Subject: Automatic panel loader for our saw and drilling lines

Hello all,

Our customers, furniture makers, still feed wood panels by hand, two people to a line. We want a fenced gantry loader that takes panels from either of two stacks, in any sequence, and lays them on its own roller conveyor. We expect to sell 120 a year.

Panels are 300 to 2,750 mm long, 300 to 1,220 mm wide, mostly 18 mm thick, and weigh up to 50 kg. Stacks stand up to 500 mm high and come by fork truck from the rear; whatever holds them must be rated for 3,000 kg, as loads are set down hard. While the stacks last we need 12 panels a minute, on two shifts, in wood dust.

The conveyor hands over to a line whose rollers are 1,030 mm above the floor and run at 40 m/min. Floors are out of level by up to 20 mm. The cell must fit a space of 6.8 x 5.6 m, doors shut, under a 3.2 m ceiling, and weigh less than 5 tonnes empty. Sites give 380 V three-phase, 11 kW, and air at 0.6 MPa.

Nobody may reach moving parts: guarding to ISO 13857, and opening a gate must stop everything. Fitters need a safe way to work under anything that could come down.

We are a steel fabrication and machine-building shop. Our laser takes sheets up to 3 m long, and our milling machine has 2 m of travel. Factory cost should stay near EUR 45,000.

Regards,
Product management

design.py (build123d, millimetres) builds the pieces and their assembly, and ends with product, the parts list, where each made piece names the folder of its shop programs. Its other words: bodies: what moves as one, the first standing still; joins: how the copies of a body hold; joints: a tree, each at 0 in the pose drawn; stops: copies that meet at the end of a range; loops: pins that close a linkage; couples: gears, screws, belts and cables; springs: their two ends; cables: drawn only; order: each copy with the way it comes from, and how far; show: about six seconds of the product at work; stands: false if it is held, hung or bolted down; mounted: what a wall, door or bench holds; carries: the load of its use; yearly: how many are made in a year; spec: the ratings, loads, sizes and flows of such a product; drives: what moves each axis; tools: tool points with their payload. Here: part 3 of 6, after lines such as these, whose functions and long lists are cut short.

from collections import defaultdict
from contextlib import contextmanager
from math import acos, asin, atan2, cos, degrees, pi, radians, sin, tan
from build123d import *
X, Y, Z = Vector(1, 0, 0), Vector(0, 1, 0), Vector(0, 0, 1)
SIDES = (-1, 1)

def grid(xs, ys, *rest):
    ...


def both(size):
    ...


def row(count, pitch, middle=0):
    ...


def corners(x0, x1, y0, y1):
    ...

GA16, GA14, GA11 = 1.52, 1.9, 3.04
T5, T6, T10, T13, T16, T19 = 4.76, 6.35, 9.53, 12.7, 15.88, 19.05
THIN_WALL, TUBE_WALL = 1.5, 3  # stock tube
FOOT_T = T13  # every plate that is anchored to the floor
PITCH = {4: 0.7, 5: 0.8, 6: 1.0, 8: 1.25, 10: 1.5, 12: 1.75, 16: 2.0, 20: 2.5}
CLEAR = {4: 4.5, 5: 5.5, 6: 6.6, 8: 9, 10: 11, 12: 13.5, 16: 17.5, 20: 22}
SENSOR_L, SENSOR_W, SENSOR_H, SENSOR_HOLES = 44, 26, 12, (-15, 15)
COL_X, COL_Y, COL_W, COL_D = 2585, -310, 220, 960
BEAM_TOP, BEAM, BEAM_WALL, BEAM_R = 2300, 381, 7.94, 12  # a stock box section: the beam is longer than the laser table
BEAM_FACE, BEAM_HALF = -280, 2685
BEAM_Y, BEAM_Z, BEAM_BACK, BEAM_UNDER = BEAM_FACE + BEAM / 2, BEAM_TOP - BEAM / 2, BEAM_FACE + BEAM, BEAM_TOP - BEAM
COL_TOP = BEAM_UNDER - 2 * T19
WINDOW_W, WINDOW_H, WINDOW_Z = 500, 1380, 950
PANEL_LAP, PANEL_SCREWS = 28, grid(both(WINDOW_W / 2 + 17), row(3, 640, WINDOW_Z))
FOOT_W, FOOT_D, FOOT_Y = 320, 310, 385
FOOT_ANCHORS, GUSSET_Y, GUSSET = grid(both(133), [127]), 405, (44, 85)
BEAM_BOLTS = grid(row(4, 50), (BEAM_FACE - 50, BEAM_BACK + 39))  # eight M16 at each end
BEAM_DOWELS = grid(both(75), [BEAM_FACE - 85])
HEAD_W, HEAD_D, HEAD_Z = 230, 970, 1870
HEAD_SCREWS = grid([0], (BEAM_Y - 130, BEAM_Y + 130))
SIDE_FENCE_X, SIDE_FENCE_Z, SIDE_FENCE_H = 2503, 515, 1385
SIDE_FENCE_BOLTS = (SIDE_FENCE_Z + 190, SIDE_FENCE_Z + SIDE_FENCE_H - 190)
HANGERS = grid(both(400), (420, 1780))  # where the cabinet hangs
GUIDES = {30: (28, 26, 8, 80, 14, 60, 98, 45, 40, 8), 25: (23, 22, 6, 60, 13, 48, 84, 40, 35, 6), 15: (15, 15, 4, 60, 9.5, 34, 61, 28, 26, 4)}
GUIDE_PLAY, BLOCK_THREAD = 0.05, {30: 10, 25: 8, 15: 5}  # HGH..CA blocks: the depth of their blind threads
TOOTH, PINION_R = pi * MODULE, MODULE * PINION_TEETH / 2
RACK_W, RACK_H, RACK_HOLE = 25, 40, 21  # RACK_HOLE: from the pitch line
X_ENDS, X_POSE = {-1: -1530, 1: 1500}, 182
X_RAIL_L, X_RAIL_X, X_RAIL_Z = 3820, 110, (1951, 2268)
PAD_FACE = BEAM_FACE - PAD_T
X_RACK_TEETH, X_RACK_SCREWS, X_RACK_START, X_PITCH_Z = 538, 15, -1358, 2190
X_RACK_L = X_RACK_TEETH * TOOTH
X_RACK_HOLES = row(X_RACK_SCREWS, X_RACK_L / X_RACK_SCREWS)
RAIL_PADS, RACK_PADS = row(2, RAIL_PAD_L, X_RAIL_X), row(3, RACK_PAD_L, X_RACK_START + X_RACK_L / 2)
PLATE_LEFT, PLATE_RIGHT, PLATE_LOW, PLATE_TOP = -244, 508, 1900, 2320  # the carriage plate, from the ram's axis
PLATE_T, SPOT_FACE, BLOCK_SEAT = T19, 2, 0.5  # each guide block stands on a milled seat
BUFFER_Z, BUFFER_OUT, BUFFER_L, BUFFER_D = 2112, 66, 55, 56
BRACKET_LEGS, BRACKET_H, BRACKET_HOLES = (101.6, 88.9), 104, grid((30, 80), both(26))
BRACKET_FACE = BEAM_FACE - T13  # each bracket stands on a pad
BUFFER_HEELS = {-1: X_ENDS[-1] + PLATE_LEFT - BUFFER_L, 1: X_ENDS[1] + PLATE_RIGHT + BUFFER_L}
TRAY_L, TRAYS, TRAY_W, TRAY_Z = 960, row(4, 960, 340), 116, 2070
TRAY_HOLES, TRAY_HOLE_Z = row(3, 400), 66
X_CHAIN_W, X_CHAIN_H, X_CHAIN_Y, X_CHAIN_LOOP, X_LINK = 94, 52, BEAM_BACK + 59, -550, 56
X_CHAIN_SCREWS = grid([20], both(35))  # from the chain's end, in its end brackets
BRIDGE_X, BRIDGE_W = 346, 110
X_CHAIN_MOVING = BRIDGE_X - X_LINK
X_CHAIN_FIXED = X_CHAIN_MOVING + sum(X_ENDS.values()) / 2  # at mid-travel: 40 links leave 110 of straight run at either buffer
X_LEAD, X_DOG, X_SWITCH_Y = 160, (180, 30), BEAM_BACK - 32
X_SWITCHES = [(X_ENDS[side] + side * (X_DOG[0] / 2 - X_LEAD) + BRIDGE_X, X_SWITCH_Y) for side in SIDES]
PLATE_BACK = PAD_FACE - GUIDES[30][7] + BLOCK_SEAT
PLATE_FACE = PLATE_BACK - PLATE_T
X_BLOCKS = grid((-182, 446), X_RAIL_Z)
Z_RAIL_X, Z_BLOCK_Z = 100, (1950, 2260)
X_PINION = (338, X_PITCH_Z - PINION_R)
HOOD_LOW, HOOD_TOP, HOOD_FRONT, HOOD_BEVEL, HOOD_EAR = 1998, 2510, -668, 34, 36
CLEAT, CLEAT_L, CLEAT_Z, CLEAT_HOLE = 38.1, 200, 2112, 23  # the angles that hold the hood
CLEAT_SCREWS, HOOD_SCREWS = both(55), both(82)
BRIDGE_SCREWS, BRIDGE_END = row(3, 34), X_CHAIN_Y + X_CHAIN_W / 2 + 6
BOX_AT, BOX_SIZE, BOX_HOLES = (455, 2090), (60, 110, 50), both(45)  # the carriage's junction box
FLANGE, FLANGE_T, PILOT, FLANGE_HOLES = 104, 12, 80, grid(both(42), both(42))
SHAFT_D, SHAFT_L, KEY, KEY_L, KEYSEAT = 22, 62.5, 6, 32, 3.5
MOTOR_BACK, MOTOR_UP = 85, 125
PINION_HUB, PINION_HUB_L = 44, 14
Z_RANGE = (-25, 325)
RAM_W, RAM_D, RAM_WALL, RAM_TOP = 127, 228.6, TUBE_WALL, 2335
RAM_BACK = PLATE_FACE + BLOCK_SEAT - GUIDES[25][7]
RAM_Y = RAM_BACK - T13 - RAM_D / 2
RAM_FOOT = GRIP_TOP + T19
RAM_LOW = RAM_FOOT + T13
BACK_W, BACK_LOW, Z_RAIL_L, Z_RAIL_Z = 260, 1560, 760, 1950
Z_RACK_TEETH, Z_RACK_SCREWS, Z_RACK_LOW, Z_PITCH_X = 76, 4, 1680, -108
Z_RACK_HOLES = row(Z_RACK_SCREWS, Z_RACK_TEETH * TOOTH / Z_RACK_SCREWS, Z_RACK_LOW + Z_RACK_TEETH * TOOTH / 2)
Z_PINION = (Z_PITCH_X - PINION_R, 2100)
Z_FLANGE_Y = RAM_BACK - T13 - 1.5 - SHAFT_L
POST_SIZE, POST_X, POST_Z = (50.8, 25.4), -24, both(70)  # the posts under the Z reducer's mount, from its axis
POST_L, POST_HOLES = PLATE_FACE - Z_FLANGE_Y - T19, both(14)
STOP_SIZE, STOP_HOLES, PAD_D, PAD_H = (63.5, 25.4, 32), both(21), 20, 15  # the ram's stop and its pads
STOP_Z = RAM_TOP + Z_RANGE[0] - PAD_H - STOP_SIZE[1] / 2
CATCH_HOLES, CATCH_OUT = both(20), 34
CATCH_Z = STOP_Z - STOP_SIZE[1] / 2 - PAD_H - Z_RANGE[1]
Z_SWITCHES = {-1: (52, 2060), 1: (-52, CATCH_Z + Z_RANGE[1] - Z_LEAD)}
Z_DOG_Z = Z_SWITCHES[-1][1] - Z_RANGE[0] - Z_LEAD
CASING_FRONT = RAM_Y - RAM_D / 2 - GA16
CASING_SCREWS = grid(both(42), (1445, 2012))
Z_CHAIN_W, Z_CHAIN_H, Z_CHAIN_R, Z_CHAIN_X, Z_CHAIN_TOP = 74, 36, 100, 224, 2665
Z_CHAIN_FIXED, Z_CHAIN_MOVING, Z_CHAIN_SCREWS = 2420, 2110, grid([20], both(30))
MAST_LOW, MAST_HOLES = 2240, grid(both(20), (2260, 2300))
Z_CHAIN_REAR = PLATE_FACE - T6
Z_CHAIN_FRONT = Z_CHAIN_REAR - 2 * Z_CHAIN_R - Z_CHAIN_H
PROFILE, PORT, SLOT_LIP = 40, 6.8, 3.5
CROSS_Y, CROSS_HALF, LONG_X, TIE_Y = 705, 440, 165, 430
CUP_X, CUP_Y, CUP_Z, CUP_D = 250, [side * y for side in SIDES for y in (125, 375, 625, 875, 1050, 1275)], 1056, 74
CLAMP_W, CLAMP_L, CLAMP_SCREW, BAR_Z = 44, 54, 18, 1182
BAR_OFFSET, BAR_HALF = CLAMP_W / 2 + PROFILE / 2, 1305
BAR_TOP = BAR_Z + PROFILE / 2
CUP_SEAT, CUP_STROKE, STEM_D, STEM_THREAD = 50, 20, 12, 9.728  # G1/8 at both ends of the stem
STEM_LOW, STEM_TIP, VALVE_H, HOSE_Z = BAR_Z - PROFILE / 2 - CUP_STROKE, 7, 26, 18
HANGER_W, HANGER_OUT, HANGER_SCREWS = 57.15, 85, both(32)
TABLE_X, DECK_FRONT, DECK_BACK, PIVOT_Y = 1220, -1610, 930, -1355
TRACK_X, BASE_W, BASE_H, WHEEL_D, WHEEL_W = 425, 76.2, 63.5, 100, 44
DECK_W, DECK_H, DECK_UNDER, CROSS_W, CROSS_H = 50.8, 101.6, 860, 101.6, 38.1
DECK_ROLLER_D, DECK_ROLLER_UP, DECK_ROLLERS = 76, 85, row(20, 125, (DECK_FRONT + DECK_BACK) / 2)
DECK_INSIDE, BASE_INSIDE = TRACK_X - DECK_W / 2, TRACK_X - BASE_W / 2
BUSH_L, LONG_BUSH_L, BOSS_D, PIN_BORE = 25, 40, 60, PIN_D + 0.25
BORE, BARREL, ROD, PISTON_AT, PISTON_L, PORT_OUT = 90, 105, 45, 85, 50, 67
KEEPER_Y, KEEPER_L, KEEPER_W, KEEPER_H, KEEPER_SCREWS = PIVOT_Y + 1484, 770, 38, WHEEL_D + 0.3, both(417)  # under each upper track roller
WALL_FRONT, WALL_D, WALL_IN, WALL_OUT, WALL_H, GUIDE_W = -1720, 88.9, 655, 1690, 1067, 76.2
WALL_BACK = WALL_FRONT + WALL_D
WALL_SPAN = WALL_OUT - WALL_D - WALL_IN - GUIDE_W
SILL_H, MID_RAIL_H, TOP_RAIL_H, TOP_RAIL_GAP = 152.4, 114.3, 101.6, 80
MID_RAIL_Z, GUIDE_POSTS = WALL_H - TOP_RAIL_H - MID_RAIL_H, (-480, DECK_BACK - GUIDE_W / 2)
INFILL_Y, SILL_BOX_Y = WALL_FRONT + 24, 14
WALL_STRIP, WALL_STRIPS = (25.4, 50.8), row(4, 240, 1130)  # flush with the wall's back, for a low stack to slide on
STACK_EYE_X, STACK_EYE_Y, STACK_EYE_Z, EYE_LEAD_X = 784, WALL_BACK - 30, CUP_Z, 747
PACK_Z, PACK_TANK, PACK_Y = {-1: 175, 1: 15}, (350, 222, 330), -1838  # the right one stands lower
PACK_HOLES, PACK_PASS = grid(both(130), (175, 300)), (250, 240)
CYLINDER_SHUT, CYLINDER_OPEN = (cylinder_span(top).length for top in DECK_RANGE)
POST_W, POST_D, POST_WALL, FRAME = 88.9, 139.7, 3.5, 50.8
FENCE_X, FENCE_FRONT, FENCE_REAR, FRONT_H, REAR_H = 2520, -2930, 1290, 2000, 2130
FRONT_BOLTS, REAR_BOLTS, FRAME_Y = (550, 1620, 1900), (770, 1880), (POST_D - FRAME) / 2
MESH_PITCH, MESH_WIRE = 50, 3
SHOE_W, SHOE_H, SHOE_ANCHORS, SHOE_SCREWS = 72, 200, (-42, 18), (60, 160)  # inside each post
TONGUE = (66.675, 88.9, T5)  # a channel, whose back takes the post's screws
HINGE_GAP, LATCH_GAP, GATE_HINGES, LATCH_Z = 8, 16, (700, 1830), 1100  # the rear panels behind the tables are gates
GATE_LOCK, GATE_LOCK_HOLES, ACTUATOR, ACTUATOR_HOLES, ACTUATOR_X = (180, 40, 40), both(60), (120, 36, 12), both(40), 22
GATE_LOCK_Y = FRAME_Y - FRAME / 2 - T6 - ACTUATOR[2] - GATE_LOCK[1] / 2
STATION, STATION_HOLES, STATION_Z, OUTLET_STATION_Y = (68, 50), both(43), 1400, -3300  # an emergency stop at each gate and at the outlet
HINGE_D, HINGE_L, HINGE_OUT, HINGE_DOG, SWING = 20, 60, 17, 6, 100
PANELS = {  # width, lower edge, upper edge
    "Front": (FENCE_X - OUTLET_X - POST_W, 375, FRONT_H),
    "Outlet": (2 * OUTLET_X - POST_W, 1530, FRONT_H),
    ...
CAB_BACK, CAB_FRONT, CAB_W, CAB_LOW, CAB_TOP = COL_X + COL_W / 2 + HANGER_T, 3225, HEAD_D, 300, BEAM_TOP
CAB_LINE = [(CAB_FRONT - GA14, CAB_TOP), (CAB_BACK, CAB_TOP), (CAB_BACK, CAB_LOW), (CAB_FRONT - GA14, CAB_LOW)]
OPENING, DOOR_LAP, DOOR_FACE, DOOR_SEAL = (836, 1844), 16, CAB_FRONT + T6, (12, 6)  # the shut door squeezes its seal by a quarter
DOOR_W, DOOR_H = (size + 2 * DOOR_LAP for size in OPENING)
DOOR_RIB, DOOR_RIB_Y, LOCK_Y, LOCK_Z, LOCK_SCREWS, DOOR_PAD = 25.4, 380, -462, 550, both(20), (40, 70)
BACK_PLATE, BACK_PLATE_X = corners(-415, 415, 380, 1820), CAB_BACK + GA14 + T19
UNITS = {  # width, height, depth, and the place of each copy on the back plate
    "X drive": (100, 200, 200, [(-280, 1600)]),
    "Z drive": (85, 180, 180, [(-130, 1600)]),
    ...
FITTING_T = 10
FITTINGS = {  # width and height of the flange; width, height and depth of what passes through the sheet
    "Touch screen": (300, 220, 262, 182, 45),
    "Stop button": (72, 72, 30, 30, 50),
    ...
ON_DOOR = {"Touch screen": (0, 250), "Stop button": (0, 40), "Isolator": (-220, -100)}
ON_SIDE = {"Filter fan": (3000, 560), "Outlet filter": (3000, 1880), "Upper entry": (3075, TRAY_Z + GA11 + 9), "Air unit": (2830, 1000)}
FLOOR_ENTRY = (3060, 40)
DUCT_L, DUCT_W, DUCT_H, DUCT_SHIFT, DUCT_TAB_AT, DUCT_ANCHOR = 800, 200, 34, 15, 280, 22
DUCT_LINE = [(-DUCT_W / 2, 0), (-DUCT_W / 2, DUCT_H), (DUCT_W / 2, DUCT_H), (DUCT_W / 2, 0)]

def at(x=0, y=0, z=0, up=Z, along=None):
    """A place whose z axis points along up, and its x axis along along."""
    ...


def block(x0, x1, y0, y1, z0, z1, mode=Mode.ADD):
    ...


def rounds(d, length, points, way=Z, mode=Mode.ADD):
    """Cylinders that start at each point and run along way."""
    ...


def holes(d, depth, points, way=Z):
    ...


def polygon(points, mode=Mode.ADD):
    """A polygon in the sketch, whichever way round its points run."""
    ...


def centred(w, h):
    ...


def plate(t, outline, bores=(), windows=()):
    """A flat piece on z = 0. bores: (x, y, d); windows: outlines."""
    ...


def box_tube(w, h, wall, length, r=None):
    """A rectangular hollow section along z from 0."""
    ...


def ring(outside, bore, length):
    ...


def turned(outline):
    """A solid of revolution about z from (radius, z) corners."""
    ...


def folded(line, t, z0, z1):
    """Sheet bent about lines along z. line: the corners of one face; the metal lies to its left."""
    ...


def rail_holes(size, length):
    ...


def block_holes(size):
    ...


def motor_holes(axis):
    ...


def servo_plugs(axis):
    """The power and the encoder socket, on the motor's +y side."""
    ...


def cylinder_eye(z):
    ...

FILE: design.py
def make_cylinder_barrel():
    """Along z from its pin; the G3/8 port, with its hose-burst valve, faces +y."""
    room = PISTON_L + CYLINDER_OPEN - CYLINDER_SHUT
    with BuildPart() as part:
        block(*both(LONG_BUSH_L / 2), -35, 35, 0, 62)
        cylinder_eye(0)
        rounds(BARREL, PISTON_AT + room - 30, [(0, 0, 60)])
        rounds(26, PORT_OUT, [(0, 0, PISTON_AT - 8)], Y)
        holes(BORE + 0.1, room, [(0, 0, PISTON_AT)])
        holes(ROD + 0.1, 50, [(0, 0, PISTON_AT + room)])
        holes(9, PORT_OUT, [(0, 0, PISTON_AT - 8)], Y)
        holes(12, 14, [(0, 0, PISTON_AT - 14)])
    return part.part


def make_cylinder_rod():
    """Along z to its pin, which is the origin."""
    foot = PISTON_AT - CYLINDER_SHUT
    with BuildPart() as part:
        rounds(BORE, PISTON_L, [(0, 0, foot)])
        rounds(ROD, -foot - 108, [(0, 0, foot)])
        block(*both(LONG_BUSH_L / 2), *both(ROD / 2 - 4), -110, 0)
        cylinder_eye(0)
    return part.part


def make_deck_side():
    """From the back toward the front, tapped underneath for the keeper."""
    with BuildPart() as part:
        add(box_tube(DECK_W, DECK_H, T5, DECK_BACK - DECK_FRONT))
        holes(8, T5, [(0, -DECK_H / 2, DECK_BACK - KEEPER_Y + y) for y in KEEPER_SCREWS], Y)
    return part.part


def make_deck_cross():
    return box_tube(CROSS_W, CROSS_H, T5, 2 * DECK_INSIDE)


def make_roller_comb():
    """Its slots take the flats of the rollers' axles. x is along the deck, y up from the axles."""
    slots = [corners(y - 7.15, y + 7.15, -10, 20) for y in DECK_ROLLERS]
    return plate(T6, corners(DECK_FRONT + 10, DECK_BACK - 10, -40, DECK_H - DECK_ROLLER_UP), windows=slots)


def make_deck_roller():
    half, r = DECK_INSIDE - T6 - 6, DECK_ROLLER_D / 2
    with BuildPart() as part:
        add(turned([(10.05, -half), (r - 3, -half), (r, 3 - half), (r, half - 3), (r - 3, half), (10.05, half), (10.05, half - 25), (r - 4, half - 25), (r - 4, 25 - half), (10.05, 25 - half)]))
    return part.part


def make_deck_axle():
    end, flat, collar = DECK_INSIDE - 0.3, DECK_INSIDE - T6 - 0.1, DECK_INSIDE - T6 - 5.9
    with BuildPart() as part:
        rounds(20, 2 * end, [(0, 0, -end)])
        for side in SIDES:
            rounds(25, 3, [(0, 0, side * collar)], Z * side)
            for flank in SIDES:
                block(7 * flank, 11 * flank, -11, 11, side * flat, side * end, Mode.SUBTRACT)
    return part.part


def make_wall_post():
    return box_tube(WALL_D, WALL_D, TUBE_WALL, WALL_H)


def make_wall_strip():
    return box_tube(*WALL_STRIP, THIN_WALL, MID_RAIL_Z - SILL_H)


def make_corner_post():
    return box_tube(GUIDE_W, WALL_D, TUBE_WALL, WALL_H)


def make_wall_sill():
    """Tapped above and below for the junction box, so that it serves either table."""
    with BuildPart() as part:
        add(box_tube(WALL_D, SILL_H, TUBE_WALL, WALL_SPAN))
        holes(4, SILL_H, [(SILL_BOX_Y, -SILL_H / 2, WALL_SPAN / 2 + z) for z in BOX_HOLES], Y)
    return part.part


def make_wall_rail():
    """The photocell's lead passes down through it."""
    with BuildPart() as part:
        add(box_tube(WALL_D, MID_RAIL_H, TUBE_WALL, WALL_SPAN))
        holes(12, MID_RAIL_H, [(STACK_EYE_Y + SENSOR_H / 2 - WALL_FRONT - WALL_D / 2, -MID_RAIL_H / 2, EYE_LEAD_X - WALL_IN - GUIDE_W)], Y)
    return part.part


def make_cable_bush():
    return turned([(3.2, -6), (6.02, -6), (6.02, 0), (7.2, 0), (7.2, 1.5), (3.2, 1.5)])


def make_wall_top_rail():
    return box_tube(WALL_D, TOP_RAIL_H, TUBE_WALL, WALL_SPAN - TOP_RAIL_GAP)


def make_wall_post_cap():
    return plate(GA11, centred(WALL_D - 4, WALL_D - 4))


def make_corner_post_cap():
    return plate(GA11, centred(GUIDE_W - 4, WALL_D - 4))


def make_top_rail_cap():
    return plate(GA11, centred(WALL_D - 4, TOP_RAIL_H - 4))


def wall_infill(side):
    bores = [(x, PACK_Z[side] + z, CLEAR[10]) for x, z in PACK_HOLES] + [(*PACK_PASS, 70)]
    return plate(GA11, corners(*both(WALL_SPAN / 2), SILL_H, MID_RAIL_Z), bores)


def make_left_infill():
    return wall_infill(-1)


def make_right_infill():
    return wall_infill(1)


def make_side_guide():
    return box_tube(GUIDE_W, TOP_RAIL_H, TUBE_WALL, DECK_BACK - WALL_BACK)


def make_guide_post():
    return box_tube(GUIDE_W, GUIDE_W, TUBE_WALL, WALL_H - TOP_RAIL_H)


def make_guide_tie():
    return box_tube(50.8, 38.1, TUBE_WALL, TABLE_X - TRACK_X - BASE_W / 2 - WALL_IN - GUIDE_W)


def make_oil_tank():
    """Its lid carries motor and valves; four bosses on its back take the screws. The origin is the middle of its floor."""
    w, d, h = PACK_TANK
    with BuildPart() as part:
        block(*both(w / 2), *both(d / 2), 0, h)
        fillet(part.edges().filter_by(Axis.Z), 8)
        block(*both(w / 2 - 3), *both(d / 2 - 3), 3, h - 6, Mode.SUBTRACT)
        rounds(30, INFILL_Y - PACK_Y - d / 2, [(x, d / 2, z) for x, z in PACK_HOLES], Y)
        holes(10, 20, [(x, INFILL_Y - PACK_Y, z) for x, z in PACK_HOLES], -Y)
        holes(100.2, 6, [(0, 0, h - 6)])
    return part.part


def make_pump_motor():
    """The upright motor on its bell housing, with the gear pump and strainer that hang in the oil; z = 0 is the lid."""
    with BuildPart() as part:
        add(turned([(0, -270), (35, -270), (35, -190), (12, -190), (12, -120), (45, -120), (45, -6), (50, -6), (50, 0), (78, 0), (78, 10), (62, 22), (62, 95), (100, 108), (100, 122),
                    (94, 128), (94, 360), (100, 365), (100, 425), (92, 446), (72, 456), (0, 456)]))
        for d in (110, 70, 30):
            with Locations((0, 0, 454)):
                add(ring(d + 14, d, 2), mode=Mode.SUBTRACT)
    return part.part


def make_valve_block():
    """Check, relief and lowering valves, with the lowering coil; its port faces +x."""
    with BuildPart() as part:
        block(104, 164, -45, 45, 0, 115)
        rounds(42, 56, [(164, -18, 92)], X)
        rounds(30, 55, [(138, -18, 115)])
        rounds(44, 22, [(138, -18, 165)])
        rounds(24, 18, [(164, 18, 35)], X)
    return part.part


def make_oil_filler():
    return turned([(0, 0), (24, 0), (24, 50), (18, 54), (18, 84), (27, 88), (27, 118), (20, 126), (0, 126)])


# ---- Fence


def fence_post(end, flanks=(), corner=0, switch=False):
    """end: -1 at the front, 1 at the rear; flanks: the sides that carry a panel; corner: the side of the cell at whose corner it stands."""
    height, bolts = (FRONT_H, FRONT_BOLTS) if end < 0 else (REAR_H, REAR_BOLTS)
    with BuildPart() as part:
        add(box_tube(POST_W, POST_D, POST_WALL, height - GA11))
        holes(CLEAR[8], POST_WALL, [(0, POST_D / 2, z) for z in SHOE_SCREWS], -Y)
        for side in flanks:
            holes(8, POST_WALL, [(side * POST_W / 2, end * FRAME_Y, z) for z in bolts], -X * side)
        if corner:
            holes(8, POST_WALL, [(corner * (SIDE_FENCE_X - FENCE_X), -end * POST_D / 2, z) for z in SIDE_FENCE_BOLTS], Y * end)
        if switch:
            holes(5, POST_WALL, [(-POST_W / 2, GATE_LOCK_Y, LATCH_Z + z) for z in GATE_LOCK_HOLES], X)
            holes(4, POST_WALL, [(0, POST_D / 2, STATION_Z + z) for z in STATION_HOLES], -Y)
    return part.part


def make_left_front_post():
    return fence_post(-1, [1], -1)


def make_right_front_post():
    return fence_post(-1, [-1], 1)


def make_outlet_post():
    return fence_post(-1, SIDES)


def make_left_rear_post():
    return fence_post(1, corner=-1)


def make_right_rear_post():
    return fence_post(1, [-1], 1)


def make_latch_post():
    return fence_post(1, [1], switch=True)


def make_hinge_post():
    return fence_post(1, [-1])


def make_post_cap():
    return plate(GA11, centred(POST_W - 4, POST_D - 4))


def make_post_shoe():
    return plate(FOOT_T, centred(SHOE_W, POST_D - 2 * POST_WALL - 1), grid([0], SHOE_ANCHORS, CLEAR[12]))


def make_shoe_tongue():
    """Upright, its back on y = 0 and its flanges toward +y."""
    w, d, t = TONGUE
    with BuildPart() as part:
        block(*both(w / 2), 0, d, FOOT_T, SHOE_H)
        block(*both(w / 2 - t), t, d, FOOT_T, SHOE_H, Mode.SUBTRACT)
        holes(8, t, [(0, 0, z) for z in SHOE_SCREWS], Y)
    return part.part


def frame_upright(panel, bolts=()):
    """Its +x wall is screwed to the post; the screws' heads pass through the other wall"""
    _, low, high = PANELS[panel]
    with BuildPart() as part:
        add(box_tube(FRAME, FRAME, THIN_WALL, high - low - 2 * FRAME))
        if bolts:
            holes(CLEAR[8], THIN_WALL, [(FRAME / 2, 0, z - low - FRAME) for z in bolts], -X)
            holes(14, THIN_WALL, [(-FRAME / 2, 0, z - low - FRAME) for z in bolts], X)
    return part.part


def make_front_upright():
    return frame_upright("Front", FRONT_BOLTS)


def make_outlet_upright():
    return frame_upright("Outlet", FRONT_BOLTS[1:])


def make_side_upright():
    return frame_upright("Long side", SIDE_FENCE_BOLTS)


def make_middle_upright():
    return frame_upright("Long side")


def make_rear_upright():
    return frame_upright("Rear", REAR_BOLTS)


def make_gate_upright():
    return frame_upright("Left gate")


def frame_rail(panel):
    return box_tube(FRAME, FRAME, THIN_WALL, PANELS[panel][0])


def make_front_rail():
    return frame_rail("Front")


def make_outlet_rail():
    return frame_rail("Outlet")


def make_long_side_rail():
    return frame_rail("Long side")


def make_short_side_rail():
    return frame_rail("Short side")


def make_rear_rail():
    return frame_rail("Rear")


def make_narrow_rail():
    return frame_rail("Narrow")


def make_left_gate_rail():
    return frame_rail("Left gate")


def make_right_gate_rail():
    return frame_rail("Right gate")


def mesh_cells(panel):
    width, low, high = PANELS[panel]
    return [round((size - FRAME) / MESH_PITCH) for size in (width, high - low)]


def make_mesh(panel):
    across, up = mesh_cells(panel)
    edge = Rectangle(across * MESH_PITCH + MESH_WIRE, up * MESH_PITCH + MESH_WIRE).wire()
    cell = Rectangle(MESH_PITCH - MESH_WIRE, MESH_PITCH - MESH_WIRE).wire()
    cells = [place * cell for place in GridLocations(MESH_PITCH, MESH_PITCH, across, up)]
    with BuildPart() as part:
        extrude(Face(edge, cells), amount=MESH_WIRE, dir=Z, clean=False)
    return part.part


def make_fence_spacer():
    return plate(T6, centred(40, 40), [(0, 0, CLEAR[8])])


def hinge_half(side, low):
    """A barrel with a wing toward side, and a dog that stops the swing; z = 0 is the foot of the lower half."""
    with BuildPart() as part:
        rounds(HINGE_D, HINGE_L, [(0, 0, low)])
        block(3 * side, 40 * side, -HINGE_OUT, -8, low + 0.5, low + HINGE_L - 0.5)
        with BuildSketch(Plane.XZ):
            polygon(corners(6.2, HINGE_D / 2, HINGE_L, HINGE_L + HINGE_DOG))
        revolve(axis=Axis((0, 0, 0), Z * side), revolution_arc=(360 - SWING) / 2)
        if side < 0:
            rounds(12, 40, [(0, 0, HINGE_L)])
        else:
            holes(12.1, 40, [(0, 0, low)])
    return part.part


def make_hinge_pin_half():
    return hinge_half(-1, 0)


def make_hinge_socket_half():
    return hinge_half(1, HINGE_L + HINGE_DOG)


def make_gate_handle():
    with BuildPart() as part:
        with BuildLine() as path:
            FilletPolyline((-80, 0, 0), (-80, 0, 55), (80, 0, 55), (80, 0, 0), radius=22)
        with BuildSketch():
            with Locations((-80, 0)):
                Circle(7)
        sweep(path=path.line)
    return part.part


def make_gate_switch():
    """Its holding face looks to -y; its lead leaves at the +x end."""
    length, w, h = GATE_LOCK
    with BuildPart() as part:
        block(*both(length / 2), *both(w / 2), 0, h)
        fillet(part.edges().filter_by(Axis.X), 2)
        holes(CLEAR[5], h, grid(GATE_LOCK_HOLES, [0], 0))
        holes(10, h, grid(GATE_LOCK_HOLES, [0], 8))
    return part.part


def make_gate_actuator():
    length, w, h = ACTUATOR
    with BuildPart() as part:
        add(plate(h, centred(length, w), grid(ACTUATOR_HOLES, [0], CLEAR[4])))
        holes(8, 5, grid(ACTUATOR_HOLES, [0], h - 5))
    return part.part


def make_gate_tab():
    return plate(T6, centred(ACTUATOR[0] + 20, ACTUATOR[1] + 2), grid(ACTUATOR_HOLES, [0], 4))


def mushroom(z):
    return turned([(0, z), (14, z), (14, z + 18), (20, z + 20), (20, z + 28), (14, z + 33), (0, z + 34)])


def make_stop_station():
    """A box with a fixing lug at each end; its lead leaves at the +x end."""
    w, h = STATION
    with BuildPart() as part:
        block(*both(w / 2), *both(w / 2), 0, h)
        fillet(part.edges().filter_by(Axis.Z), 6)
        block(*both(STATION_HOLES[1] + 7), *both(12), 0, 5)
        add(mushroom(h))
        holes(CLEAR[4], 5, grid(STATION_HOLES, [0], 0))
    return part.part


# ---- Cabinet


def fitting_screws(name, x=0, y=0):
    w, h = FITTINGS[name][:2]
    return [(x + dx, y + dy) for dx, dy in grid(both(w / 2 - 9), both(h / 2 - 9))]

def cut_outs(places):
    """The screw holes and windows that a sheet needs for its fittings."""
    bores = [(*point, CLEAR[4]) for name, place in places.items() for point in fitting_screws(name, *place)]
    windows = [[(x + dx, y + dy) for dx, dy in centred(FITTINGS[name][2] + 1, FITTINGS[name][3] + 1)] for name, (x, y) in places.items() if FITTINGS[name][2]]
    return bores, windows


def make_cabinet_wrap():
    """Top, back and floor: y is the height, z runs toward the front of the cell."""
    (x, y), (w, d) = FLOOR_ENTRY, FITTINGS["Floor entry"][2:4]
    with BuildPart() as part:
        add(folded(CAB_LINE, GA14, *both(CAB_W / 2 - GA14)))
        holes(CLEAR[10], GA14, [(CAB_BACK, z, dy) for dy, z in HANGERS], X)
        holes(CLEAR[4], GA14, [(dx, CAB_LOW, dz) for dx, dz in fitting_screws("Floor entry", x, COL_Y - y)], Y)
        with Locations((x, CAB_LOW, COL_Y - y)):
            Box(w + 1, 4 * GA14, d + 1, mode=Mode.SUBTRACT)
    return part.part


def make_cabinet_front_side():
    return plate(GA14, corners(CAB_BACK, CAB_FRONT - GA14, CAB_LOW, CAB_TOP))


def make_cabinet_rear_side():
    return plate(GA14, corners(CAB_BACK, CAB_FRONT - GA14, CAB_LOW, CAB_TOP), *cut_outs(ON_SIDE))


def make_door_frame():
    return plate(GA14, centred(CAB_W, CAB_TOP - CAB_LOW), windows=[centred(*OPENING)])


def make_hinge_pad():
    return plate(T6, centred(*DOOR_PAD))


def make_lock_pad():
    return plate(T6, centred(*DOOR_PAD), grid([0], LOCK_SCREWS, 4))


def make_door_seal():
    """Drawn at its free thickness."""
    (w, t), outside = DOOR_SEAL, (DOOR_W - 4, DOOR_H - 4)
    return plate(t, centred(*outside), windows=[centred(*[size - 2 * w for size in outside])])


def make_earth_stud():
    """z = 0 is the bare face of its flange, which is welded to the sheet."""
    return turned([(0, -2), (8, -2), (8, 0), (3, 0), (3, 14), (0, 14)])


def make_ring_terminal():
    """Its lead leaves toward +x."""
    with BuildPart() as part:
        rounds(12, 1, [(0, 0, 0)])
        block(0, 16, -3, 3, 0, 1)
        block(12, 24, -3, 3, 0, 6)
        holes(6.4, 1, [(0, 0, 0)])
    return part.part


def make_cabinet_door():
    return plate(GA14, centred(DOOR_W, DOOR_H), *cut_outs(ON_DOOR))


def make_door_rib():
    return box_tube(DOOR_RIB, DOOR_RIB, THIN_WALL, DOOR_H - 140)


def make_plate_spacer():
    return ring(25.4, 12.7, T19)


def unit_screws(name, x=0, y=0):
    return [(x, y + dy) for dy in both(UNITS[name][1] / 2 + 8)]


def make_back_plate():
    taps = [(*point, 4) for name, sizes in UNITS.items() for place in sizes[3] for point in unit_screws(name, *place)]
    return plate(GA11, BACK_PLATE, taps + [(y, z, CLEAR[10]) for y, z in HANGERS])


def make_unit(name):
    """A switchgear housing with a fixing lug and a step for the terminals at each end, and cooling slots in its front."""
    w, h, d, _ = UNITS[name]
    with BuildPart() as part:
        block(*both(w / 2), *both(h / 2), 0, d)
        for end in SIDES:
            block(*both(w / 2), end * 0.32 * h, end * h, 0.8 * d, d, Mode.SUBTRACT)
        with Locations(*grid([0], row(3, 0.12 * h), d)):
            Box(0.6 * w, 0.04 * h, 4, mode=Mode.SUBTRACT)
        block(*both(w / 2 - 6), *both(h / 2 + 15), 0, 5)
        holes(CLEAR[4], 5, [(x, y, 0) for x, y in unit_screws(name)])
    return part.part


def fitting(name):
    """A flange on z = 0, tapped from behind, and the body that passes through the sheet."""
    w, h, body_w, body_h, depth = FITTINGS[name]
    with BuildPart() as part:
        block(*both(w / 2), *both(h / 2), 0, FITTING_T)
        fillet(part.edges().filter_by(Axis.Z), 4)
        if depth:
            block(*both(body_w / 2), *both(body_h / 2), -depth, 0)
        holes(4, 8, [(x, y, 0) for x, y in fitting_screws(name)])
    return part.part


def make_touch_screen():
    with BuildPart() as part:
        add(fitting("Touch screen"))
        block(*both(123), *both(88), FITTING_T - 1, FITTING_T, Mode.SUBTRACT)
    return part.part


def make_stop_button():
    with BuildPart() as part:
        add(fitting("Stop button"))
        add(mushroom(FITTING_T))
    return part.part


def make_isolator():
    with BuildPart() as part:
        add(fitting("Isolator"))
        rounds(56, 12, [(0, 0, FITTING_T)])
        block(-7, 7, -28, 28, FITTING_T, 40)
    return part.part


def make_grille(name):
    depth = FITTINGS[name][4]
    with BuildPart() as part:
        add(fitting(name))
        holes(152, depth, [(0, 0, 0)], -Z)
        with Locations(*grid([0], row(9, 17), FITTING_T / 2)):
            Box(150, 10, FITTING_T, mode=Mode.SUBTRACT)
        if name == "Filter fan":
            rounds(60, 40, [(0, 0, -depth)])
            with Locations((0, 0, 3 - depth)), PolarLocations(52, 5):
                Box(52, 22, 6)
    return part.part


def make_entry(name, cables):
    """Each cable is gripped in a rubber membrane."""
    with BuildPart() as part:
        add(fitting(name))
        for d, x in cables.values():
            holes(d + 0.5, 2 * FITTING_T, [(x, 0, FITTING_T)], -Z)
    return part.part


def make_air_unit():
    """Shut-off valve, filter bowl, regulator and gauge; its ports face down and up."""
    with BuildPart() as part:
        add(fitting("Air unit"))
        block(-36, 36, -26, 26, FITTING_T, 70)
        rounds(40, 100, [(14, -26, 42)], -Y)
        rounds(32, 50, [(14, 26, 42)], Y)
        rounds(40, 14, [(14, 0, 70)])
        rounds(18, 80, [(-24, -40, 42)], Y)
    return part.part


def make_lock_housing():
    with BuildPart() as part:
        block(-12, 12, -28, 28, 0, 8)
        rounds(24, 18, [(0, 0, 0)])
        holes(12.1, 18, [(0, 0, 0)])
        holes(15.1, 5, [(0, 0, 0)])
        holes(CLEAR[4], 8, grid([0], LOCK_SCREWS, 0))
    return part.part


def make_lock_cam():
    """The ramps on its nose draw the door in against its seal."""
    with BuildPart() as part:
        rounds(15, 4, [(0, 0, 0.9)])
        rounds(12, 21, [(0, 0, 1)])
        block(-10, 50, -9, 9, 18.1, 24)
        block(34, 50, -9, 9, 2.5, 24)
        for z, size in ((0.05, (4, 6)), (2.5, (16, 18))):
            with BuildSketch(Plane.XY.offset(z)):
                with Locations((42, 0)):
                    Rectangle(*size)
        loft()
        block(-1, 1, -5, 5, 21, 24, Mode.SUBTRACT)
    return part.part


def make_duct_cover():
    return folded(DUCT_LINE, GA11, *both(DUCT_L / 2 - 1))


def make_duct_tab():
    return plate(FOOT_T, corners(0, 40, -20, 20), [(DUCT_ANCHOR, 0, CLEAR[12])])


# ==================== Where the pieces go, how they are joined, and in what order

PLACES, BODIES = defaultdict(list), {"frame": []}
JOINS, JOINTS, STOPS, LOOPS, COUPLES, SPRINGS, DRIVES, TOOLS, CARRIES, CABLES, MOUNTED, ORDER = ([] for _ in range(12))
BENCH = [ORDER]  # the list of steps that is being written: the order itself, or a group built aside


def put(piece, place, body="frame"):
    """Places one copy on a body, and gives its name."""
    PLACES[piece].append(place)
    name = f"{piece}-{len(PLACES[piece])}"
    BODIES.setdefault(body, []).append(name)
    return name


def step(copies, way=None, travel=0, **more):
    """One step of assembly. way: where the copies come from, or a list of moves from their place outward."""
    entry = {"put": list(copies), **more}
    if isinstance(way, list):
        entry["path"] = way
    elif way is not None:
        entry.update({"from": way, "travel": travel})
    BENCH[-1].append(entry)


def fit(piece, places, way=None, travel=0, body="frame"):
    """Places one copy or a list of them in one step."""
    names = [put(piece, place, body) for place in (places if isinstance(places, list) else [places])]
    step(names, way, travel)
    return names if isinstance(places, list) else names[0]


def screw(piece, points, way, body="frame", detour=()):
    """Screws whose heads bear at the points and face along way. detour: the moves that lead on from there into the open."""
    travel = float(piece.rpartition("x")[2]) + 5
    return fit(piece, [at(*point, way) for point in points], [way * travel, *detour] if detour else way, travel, body)


def anchor(piece, points, held):
    MOUNTED.extend([*held, *fit(piece, [at(*point) for point in points], Z, 30)])


@contextmanager
def group(name, way, travel=0, **more):
    """Steps that are done aside, and then the step that brings their group in."""
    BENCH.append([])
    yield
    ORDER.append({"group": name, "steps": BENCH.pop()})
    step(["@" + name], way, travel, **more)


def join(kind, copies, others):
    as_list = lambda names: [names] if isinstance(names, str) else names
    JOINS.extend([a, b, kind] for a in as_list(copies) for b in as_list(others))


def weld(copies, others):
    """MIG fillet or butt welds."""
    join("weld", copies, others)


def joint(name, kind, on, point, axis, span=None, moves=None, **more):
    JOINTS.append({"name": name, "type": kind, "on": on, "moves": moves or name, "at": point, "axis": axis, **({"range": list(span)} if span else {}), **more})


def spot(place, x=0, y=0, z=0):
    """Where a point of a placed piece lies."""
    return (place * Pos(x, y, z)).position


def heading(place, way):
    return spot(place, *way) - spot(place)


def fit_sensor(piece, place, body="frame"):
    """A block sensor with its screws. Gives the start of its lead."""
    up = heading(place, Z)
    fit(piece, place, up, 30, body)
    screw("Cap screw M4x12", [spot(place, x, 0, SENSOR_H - 5) for x in SENSOR_HOLES], up, body)
    return [body, spot(place, SENSOR_L / 2, 0, SENSOR_H / 2), heading(place, X)]


def fit_stop_station(place):
    """Gives the start of its lead."""
    up = heading(place, Z)
    fit("Stop station", place, up, 30)
    screw("Cap screw M4x12", [spot(place, x, 0, 5) for x in STATION_HOLES], up)
    return ["frame", spot(place, STATION[0] / 2, 0, STATION[1] / 2), heading(place, X)]


def made(folder, material, finish, **more):
    return {"folder": folder, "material": material, "finish": finish, **more}


def bought(name, finish, grams, threads=(), material="steel C45", **more):
    return {"bought": name, "finish": finish, "material": material, "grams": grams, **({"threads": list(threads)} if threads else {}), **more}


def thread(d, start, way, length, male=False, pitch=None):
    return {"male": male, "d": d, "pitch": pitch or PITCH[d], "from": Vector(start), "to": Vector(start) + way * length}


S235, S355, DC01, AL6061, AL6063 = "mild steel S235", "structural steel S355", "steel DC01", "aluminium 6061-T6", "aluminium 6063-T6"
WHITE, GREY, DARK, BLACK, SILVER = "#e4e2f0 paint", "#b4b3bd paint", "#525254 paint", "#18181a paint", "aluminium"
LEADS = {}  # where each motor's, valve's and sensor's lead starts: [body, point, direction]


def fit_column(side):
    x, out = side * COL_X, X * side
    upright = lambda dx: at(x + side * dx - T6 / 2, COL_Y, 0, X)
    with group(f"column {side}", Z, 100):
        outer = fit("Column outer plate", upright(COL_W / 2 - T6 / 2))
        # The end plates lie with their fence holes toward the beam.
        ends = fit("Column end plate", [at(x, COL_Y + end * (COL_D - T6) / 2 + side * T6 / 2, 0, -Y * side, out) for end in SIDES], -out, 250)
        sills = [fit("Column sill", at(x, COL_Y, WINDOW_Z + end * (WINDOW_H + T6) / 2 - T6 / 2), -out, 250) for end in SIDES]
        jambs = fit("Column jamb", [at(x, COL_Y + end * (WINDOW_W + T6) / 2 + T6 / 2, WINDOW_Z, -Y) for end in SIDES], -out, 250)
        inner = fit("Column inner plate", upright(-COL_W / 2 + T6 / 2), -out, 50)
        weld([outer, inner], ends + sills + jambs)
        top = fit("Column top", at(x, 0, COL_TOP + (side < 0) * T19, Z * side, out), Z, 50)
        weld(top, [outer, inner, *ends])
        rib = fit("Shelf gusset", at(x - side * COL_W / 2, BEAM_Y + side * T13 / 2, COL_TOP, -Y * side, -out), -out, 250)
        weld(rib, [inner, top])
        feet = []
        for end, end_plate in zip(SIDES, ends):
            foot = fit("Column foot", at(x, COL_Y + end * FOOT_Y, 0, Z, X * end), -Z, 50)
            weld(foot, [outer, inner, end_plate])
            for way, point, wall in ((out, (x + side * COL_W / 2, COL_Y + end * GUSSET_Y), outer), (-out, (x - side * COL_W / 2, COL_Y + end * GUSSET_Y), inner), (Y * end, (x, COL_Y + end * COL_D / 2), end_plate)):
                across = way.cross(Z)
                weld(fit("Foot gusset", at(*(Vector(*point, FOOT_T) - across * T13 / 2), across, way), way, 80), [foot, wall])
            feet.append(foot)
        if side > 0:
            weld(fit("Cabinet hanger", [at(x + COL_W / 2, COL_Y + y, z, X) for y, z in HANGERS], X, 50), outer)
    anchor("Anchor M20", [(x + dx, COL_Y + end * (FOOT_Y + dy), FOOT_T) for end in SIDES for dx, dy in FOOT_ANCHORS], feet)
    fit("Column panel", at(x + side * COL_W / 2, COL_Y, WINDOW_Z, out, Y * side), out, 60)
    screw("Button screw M6x8", [(x + side * (COL_W / 2 + GA16), COL_Y + y, z) for y, z in PANEL_SCREWS], out)
    return top


def fit_rail(size, piece, place, length, kind, body="frame"):
    up = heading(place, Z)
    rail = fit(piece, place, up, 50, body)
    screw(kind, [spot(place, x, 0, GUIDES[size][4]) for x in rail_holes(size, length)], up, body)
    return rail


def fit_gantry():
    tops = [fit_column(side) for side in SIDES]
    rack_z, rack_x = X_PITCH_Z + RACK_HOLE, X_RACK_START + X_RACK_L / 2
    with group("beam", Z, 500):
        beam = fit("Beam", at(-BEAM_HALF, BEAM_Y, BEAM_Z, X))
        for side in SIDES:
            weld(fit("Beam diaphragm", at(side * BEAM_HALF, BEAM_Y, BEAM_Z, X * side), X * side, 50), beam)
            weld(fit("Beam foot", at(side * COL_X, 0, BEAM_UNDER - (side > 0) * T19, Z * side, X * side), -Z, 50), beam)
        for x in RAIL_PADS:
            weld(fit("Rail pad", [at(x, BEAM_FACE, z, -Y) for z in X_RAIL_Z], -Y, 50), beam)
        for x in RACK_PADS:
            weld(fit("Rack pad", at(x, BEAM_FACE, rack_z, -Y), -Y, 50), beam)
        weld(fit("Buffer pad", [at(heel, BEAM_FACE, BUFFER_Z, -Y, X * side) for side, heel in BUFFER_HEELS.items()], -Y, 50), beam)
    for side, top in zip(SIDES, tops):
        join("press", fit("Dowel 12x36", [at(side * COL_X + x, y, COL_TOP + 1) for x, y in BEAM_DOWELS], Z, 60), top)
        screw("Cap screw M16x35", [(side * COL_X + x, y, BEAM_UNDER) for x, y in BEAM_BOLTS], Z)
        out, cheek_x, cheek_z = X * side, side * (COL_X - HEAD_W / 2 + GA14 / 2) - GA14 / 2, (BEAM_TOP + HEAD_Z) / 2
        with group(f"head {side}", Z, 500):
            cover = fit("Head cover", at(side * COL_X, COL_Y, HEAD_Z, Z, out))
            cheeks = [fit(piece, at(cheek_x, 0, cheek_z, X), -out, 30) for piece in ("Head front cheek", "Head rear cheek")]
            lid = fit("Head lid", at(side * COL_X, COL_Y, BEAM_TOP), Z, 30)
            weld(cover, cheeks)
            weld(lid, [cover, *cheeks])
        screw("Button screw M6x8", [(side * COL_X + x, y, BEAM_TOP + GA14) for x, y in HEAD_SCREWS], Z)
    for z in X_RAIL_Z:
        fit_rail(30, "X rail", at(X_RAIL_X, PAD_FACE, z, -Y), X_RAIL_L, "Cap screw M8x25")
    fit("X rack", at(X_RACK_START, PAD_FACE, X_PITCH_Z, -Y), -Y, 50)
    screw("Cap screw M8x25", [(rack_x + x, PAD_FACE - 14, rack_z) for x in X_RACK_HOLES], -Y)
    for k, x in enumerate(TRAYS):
        fit("Anchor tray" if k == 1 else "Chain tray", at(x, BEAM_BACK, TRAY_Z, X), Y, 150)
        screw("Button screw M6x10", [(x + dx, BEAM_BACK + GA11, TRAY_Z + TRAY_HOLE_Z) for dx in TRAY_HOLES], Y)
    for side, (x, y) in zip(SIDES, X_SWITCHES):
        LEADS["x switch", side] = fit_sensor("Limit switch", at(x, y, BEAM_TOP, Z, X * side))


def fit_buffers():
    for side, heel in BUFFER_HEELS.items():
        place = at(heel, BRACKET_FACE, BUFFER_Z + side * BRACKET_H / 2, -Z * side, X * side)
        with group(f"buffer bracket {side}", -Y, 120):
            bracket = fit("Buffer bracket", place)
            weld(fit("Buffer rib", [place * Pos(T13, T13, z) for z in (0, BRACKET_H - T10)], -Y, 100), bracket)
        screw("Cap screw M10x25", [(heel + side * x, BRACKET_FACE - T13, BUFFER_Z + z) for x, z in BRACKET_HOLES], -Y)
        buffer = fit("Cone buffer", at(heel, BEAM_FACE - BUFFER_OUT, BUFFER_Z, -X * side), -X * side, 30)
        STOPS.append({"joint": "carriage", "at": X_ENDS[side] - X_POSE, "between": ["Carriage plate-1", buffer]})


def fit_junction_box(place, body, kind="Cap screw M4x12"):
    """Gives its four sockets."""
    up = heading(place, Z)
    fit("Junction box", place, up, 80, body)
    screw(kind, [spot(place, 0, y, 5) for y in BOX_HOLES], up, body)
    return [[body, spot(place, *point), up] for point in grid(both(14), both(16), BOX_SIZE[2] + 8)]


def fit_servo_drive(axis, slide, flange, rack, rack_place, ratio, plugs):
    """Reducer, keyed pinion and upright servo, on the carriage. flange: the middle of the reducer's flange."""
    wheel, rotor, place = f"{slide} pinion", f"{slide} rotor", at(*flange, Y, -X)
    run, toward = heading(rack_place, X), heading(rack_place, Y)
    lean = ((flange - spot(rack_place)).dot(run) % TOOTH - TOOTH / 2) / PINION_R
    tooth = toward * cos(lean) - run * sin(lean)
    motor = at(*spot(place, 0, MOTOR_UP, -MOTOR_BACK), Z, plugs.cross(Z))
    hub = flange + Y * (SHAFT_L - RACK_W - PINION_HUB_L)
    with group(f"{slide} reducer", -Y, 250):
        shaft, hollow = put("Reducer shaft " + axis, at(*flange, Y, tooth), wheel), put("Reducer input " + axis, motor, rotor)
        step([put("Reducer " + axis, place, "carriage"), shaft, hollow])
        fit("Key 6x6x32", at(*(flange + Y * (SHAFT_L - 3.95 - KEY_L) + tooth * (SHAFT_D / 2 - 0.5)), Y, tooth), tooth, 20, wheel)
        pinion = fit("Pinion", at(*hub, Y, tooth), Y, 60, wheel)
        screw("Set screw M6x8", [hub + Y * 8 + tooth * (SHAFT_D / 2 + 10.5)], tooth, wheel)
    screw("Cap screw M6x25", [spot(place, x, y, -FLANGE_T) for x, y in FLANGE_HOLES], -Y, "carriage")
    case, core = put("Servo " + axis, motor, "carriage"), put("Servo rotor " + axis, motor, rotor)
    step([case, core], Z, 400)
    screw("Cap screw M8x25", [spot(motor, x, y, 12) for x, y in motor_holes(axis)], Z, "carriage")
    joint(wheel, "hinge", "carriage", hub, Y)
    joint(rotor, "hinge", "carriage", spot(motor), Z)
    # The pinion rolls along the fixed X rack, and is turned by the moving Z rack.
    rolling = -toward.cross(X).Y if axis == "X" else toward.cross(Z).Y
    COUPLES.append({"follows": wheel, "drive": slide, "ratio": rolling * degrees(1 / PINION_R), "between": [pinion, rack]})
    COUPLES.append({"follows": rotor, "drive": wheel, "ratio": ratio, "between": [hollow, shaft], "unit": True})
    LEADS[axis, "power"], LEADS[axis, "encoder"] = (["carriage", spot(motor, *socket), plugs] for socket in servo_plugs(axis))
    return [case, core]


def fit_carriage():
    c, on = X_POSE, "carriage"
    for x, z in sorted(X_BLOCKS, reverse=True):
        fit("X block", at(c + x, PAD_FACE, z, -Y), [-X * (c + x + X_RAIL_L / 2 - X_RAIL_X + 80), -Y * 100], body=on)
    with group("carriage plate", -Y, 100):
        fit("Carriage plate", at(c, PLATE_BACK, 0, -Y), body=on)
        for x, z in grid(both(Z_RAIL_X), Z_BLOCK_Z):
            fit("Z block", at(c + x, RAM_BACK, z, Y, Z), -Y, 50, on)
            screw("Cap screw M6x25", [(c + x + dx, PLATE_BACK, z + dz) for dx, dz in block_holes(25)], Y, on)
        fit("Ram stop", at(c, PLATE_FACE, STOP_Z, -Y), -Y, 50, on)
        screw("Cap screw M8x40", [(c + x, PLATE_FACE - STOP_SIZE[2] + 9, STOP_Z) for x in STOP_HOLES], -Y, on)
        pads = [fit("Stop pad", at(c, PLATE_FACE - STOP_SIZE[2] + 12, STOP_Z + end * STOP_SIZE[1] / 2, Z * end), Z * end, 30, on) for end in SIDES]
        for end, (x, z) in Z_SWITCHES.items():
            LEADS["z switch", end] = fit_sensor("Limit switch", at(c + x, PLATE_FACE, z, -Y, -Z * end), on)
    screw("Cap screw M8x25", [(c + x + dx, PLATE_FACE + SPOT_FACE, z + dz) for x, z in X_BLOCKS for dx, dz in block_holes(30)], -Y, on)
    fit_buffers()
    joint("carriage", "slide", "frame", (c, PAD_FACE - 16, X_RAIL_Z[1]), X, (X_ENDS[-1] - c, X_ENDS[1] - c), after={"ram": 100})
    for side, x in zip(SIDES, (PLATE_LEFT + GA16, PLATE_RIGHT - GA16)):
        fit("Hood cleat", at(c + x, PLATE_FACE, CLEAT_Z - side * CLEAT_L / 2, Z * side, -X * side), -Y, 60, on)
        screw("Cap screw M6x16", [(c + x - side * CLEAT_HOLE, PLATE_FACE - T5, CLEAT_Z + z) for z in CLEAT_SCREWS], -Y, on)
    fit("Chain mast", at(c + Z_CHAIN_X, PLATE_FACE, 0, -Y), -Y, 30, on)
    screw("Cap screw M6x16", [(c + Z_CHAIN_X + x, PLATE_FACE - T6, z) for x, z in MAST_HOLES], -Y, on)
    with group("chain bridge", Z, 60):
        bridge = fit("Chain bridge", at(c + BRIDGE_X, PLATE_BACK, PLATE_TOP, -Y), body=on)
        weld(fit("Carriage dog", at(c + BRIDGE_X, X_SWITCH_Y, PLATE_TOP - T5), -Z, 20, on), bridge)
    screw("Cap screw M6x16", [(c + BRIDGE_X + x, PLATE_BACK - PLATE_T / 2, PLATE_TOP + GA11) for x in BRIDGE_SCREWS], Z, on)
    LEADS["carriage box"] = fit_junction_box(at(c + BOX_AT[0] - 20, PLATE_FACE, BOX_AT[1], -Y), on)
    x_rack = PLACES["X rack"][0]
    x_motor = fit_servo_drive("X", "carriage", Vector(c + X_PINION[0], PLATE_FACE, X_PINION[1]), "X rack-1", x_rack, 5, X)

    z_rack = at(c + Z_PITCH_X, RAM_BACK - T13, Z_RACK_LOW + Z_RACK_TEETH * TOOTH, -Y, -Z)
    with group("ram", -Z, 1000):
        box = fit("Ram box", at(c, RAM_Y, RAM_LOW), body="ram")
        back = fit("Ram back", at(c, RAM_BACK, 0, -Y), Y, 40, "ram")
        flange = fit("Ram flange", at(c, RAM_Y, RAM_FOOT), -Z, 40, "ram")
        lower = fit("Lower catch", at(c, RAM_BACK, CATCH_Z - T19), Y, 50, "ram")
        weld(box, [back, flange])
        weld([lower, fit("Ram dog", at(c + Z_SWITCHES[-1][0], RAM_BACK, Z_DOG_Z), Y, 50, "ram")], back)
        for x in both(Z_RAIL_X):
            fit_rail(25, "Z rail", at(c + x, RAM_BACK, Z_RAIL_Z, Y, Z), Z_RAIL_L, "Cap screw M6x25", "ram")
        rack = fit("Z rack", z_rack, -Y, 250, "ram")
        screw("Cap screw M8x25", [(c + Z_PITCH_X + RACK_HOLE, RAM_BACK - T13 - 14, z) for z in Z_RACK_HOLES], -Y, "ram")
        weld(fit("Chain arm", at(c, Z_CHAIN_FRONT, Z_CHAIN_MOVING, -Y), X, 50, "ram"), box)
    upper = fit("Upper catch", at(c, RAM_BACK, RAM_TOP), Z, 40, "ram")
    screw("Cap screw M6x25", [(c + x, RAM_BACK - T13 / 2, RAM_TOP + T13) for x in CATCH_HOLES], Z, "ram")
    joint("ram", "slide", on, (c + Z_RAIL_X, RAM_BACK + 14, Z_BLOCK_Z[0]), Z, Z_RANGE)
    STOPS.extend({"joint": "ram", "at": end, "between": pair} for end, pair in zip(Z_RANGE, ([upper, pads[1]], [lower, pads[0]])))
    x, z = c + Z_PINION[0], Z_PINION[1]
    fit("Mount post", [at(x + POST_X, PLATE_FACE, z + dz, -Y) for dz in POST_Z], -Y, 320, on)
    fit("Reducer mount", at(x, Z_FLANGE_Y + T19, z, -Y), -Y, 220, on)
    screw("Cap screw M8x130", [(x + POST_X + dx, Z_FLANGE_Y, z + dz) for dx, dz in grid(POST_HOLES, POST_Z)], -Y, on)
    z_motor = fit_servo_drive("Z", "ram", Vector(x, Z_FLANGE_Y, z), rack, z_rack, 15, Y)
    # X: 9.55 N m x 5 x 0.95 on the pinion's 32 mm radius. Z: 4.77 N m x 15 x 0.94. Both turn 3000 rpm.
    DRIVES.append({"joint": "carriage", "by": x_motor, "rated": 1400, "peak": 3500, "speed": 2000, "brake": True})
    DRIVES.append({"joint": "ram", "by": z_motor, "rated": 2100, "peak": 4500, "speed": 670, "brake": True})

    for x, z, body in ((X_CHAIN_FIXED, TRAY_Z + GA11, "frame"), (c + X_CHAIN_MOVING, PLATE_TOP + GA11, on)):
        fit("X chain end", at(x, X_CHAIN_Y, z, -Y), Z, 100, body)
        screw("Button screw M6x18", [(x + dx, X_CHAIN_Y + dy, z + 5) for dx, dy in X_CHAIN_SCREWS], Z, body)
        fit("Nut M6", [at(x + dx, X_CHAIN_Y + dy, z - GA11, -Z) for dx, dy in X_CHAIN_SCREWS], -Z, 20, body)
    for piece, y, z, way, body in (("Z chain fixed end", Z_CHAIN_REAR, Z_CHAIN_FIXED, -Y, on), ("Z chain moving end", Z_CHAIN_FRONT, Z_CHAIN_MOVING, Y, "ram")):
        fit(piece, at(c + Z_CHAIN_X, y, z, way.cross(Z), -Z), Z, 600, body)
        screw("Button screw M6x10", [Vector(c + Z_CHAIN_X + dx, y, z - dz) + way * 5 for dz, dx in Z_CHAIN_SCREWS], way, body)


def fit_hood():
    fit("Ram casing", at(X_POSE), -Y, 350, "ram")
    screw("Button screw M6x8", [(X_POSE + x, CASING_FRONT, z) for x, z in CASING_SCREWS], -Y, "ram")
    with group("hood", Z, 700):
        hood = fit("Hood", at(X_POSE), body="carriage")
        weld(fit("Hood back", at(X_POSE, PLATE_FACE + HOOD_EAR, 0, -Y), Y, 30, "carriage"), hood)
    for side, x in zip(SIDES, (PLATE_LEFT, PLATE_RIGHT)):
        screw("Button screw M6x8", [(X_POSE + x, PLATE_FACE - CLEAT_HOLE, CLEAT_Z + z) for z in HOOD_SCREWS], X * side, "carriage")


def block_threads(size):
    return [thread(GUIDES[size][9], (x, y, GUIDES[size][7]), -Z, BLOCK_THREAD[size]) for x, y in block_holes(size)]


def reducer_threads(axis):
    return [thread(8, (x, MOTOR_UP, z - MOTOR_BACK), -Y, 20) for x, z in motor_holes(axis)]


X_REDUCER, Z_REDUCER = "right-angle planetary reducer, frame 90, 5:1", "right-angle planetary reducer, frame 90, 15:1"
X_SERVO = "AC servo motor 400 V 3 kW, 9.55 N m, 3000 rpm, frame 130, 17-bit absolute encoder, 24 V brake 16 N m"
Z_SERVO = "AC servo motor 400 V 1.5 kW, 4.77 N m, 3000 rpm, frame 100, 17-bit absolute encoder, 24 V brake 8 N m"


def t_nuts(d, points, face, run, reach, body="frame"):
    """Nuts for the screws at points of a profile's face, slid in along run from reach away."""
    return fit(f"T-nut M{d}", [at(*point, face, run) for point in points], run, reach, body)


def fit_cups(side, body):
    """One bar with its twelve sprung cups."""
    x, bar_x = X_POSE + side * CUP_X, X_POSE + side * CUP_X + BAR_OFFSET
    ys = sorted(RAM_Y + y for y in CUP_Y)
    bar = fit("Cup bar", at(bar_x, RAM_Y + BAR_HALF, BAR_Z, -Y), body=body)
    t_nuts(6, grid([bar_x - PROFILE / 2], [y - CLAMP_SCREW for y in ys], BAR_Z), -X, Y, 2 * BAR_HALF + 30, body)
    t_nuts(6, grid([bar_x], [RAM_Y + y + dy for y in both(CROSS_Y) for dy in HANGER_SCREWS], BAR_TOP), Z, Y, 2 * BAR_HALF, body)
    clamps = fit("Cup clamp", [at(x, y, BAR_Z, -Y) for y in ys], -X, 30, body)
    screw("Cap screw M6x45", [(x - CLAMP_W / 2 + 8, y - CLAMP_SCREW, BAR_Z) for y in ys], -X, body)
    bushes = fit("Stem bush", [at(x, y, BAR_Z - PROFILE / 2) for y in ys], Z, 50, body)
    names = [f"{'left' if side < 0 else 'right'} cup {k + 1}" for k in range(len(ys))]
    each = lambda piece, z: [put(piece, at(x, y, z), name) for y, name in zip(ys, names)]
    step(each("Cup stem", STEM_LOW), -Z, 100)
    step(valves := each("Cup valve", BAR_TOP), Z, 20)
    join("press", fit("Hose plug", at(x, ys[0] - 18, BAR_TOP + HOSE_Z, -Y), -Y, 20, names[0]), valves[0])
    step(springs := [put("Cup spring", at(x, y, CUP_Z + CUP_SEAT), body) for y in ys], -Z, 80)
    step(cups := each("Suction cup", CUP_Z), -Z, 60)
    for y, name, clamp, bush, valve, spring, cup in zip(ys, names, clamps, bushes, valves, springs, cups):
        join("press", bush, clamp)
        joint(name, "slide", body, (x, y, BAR_Z), Z, (0, CUP_STROKE))
        STOPS.extend([{"joint": name, "at": 0, "between": [valve, bush]}, {"joint": name, "at": CUP_STROKE, "between": [cup, bush]}])
        SPRINGS.append({"copy": spring, "from": [body, (x, y, BAR_Z - PROFILE / 2)], "to": [name, (x, y, CUP_Z + CUP_SEAT)]})
    LEADS["cups", side] = [[name, Vector(x, y, BAR_TOP + HOSE_Z), Y] for y, name in zip(ys, names)]
    return bar
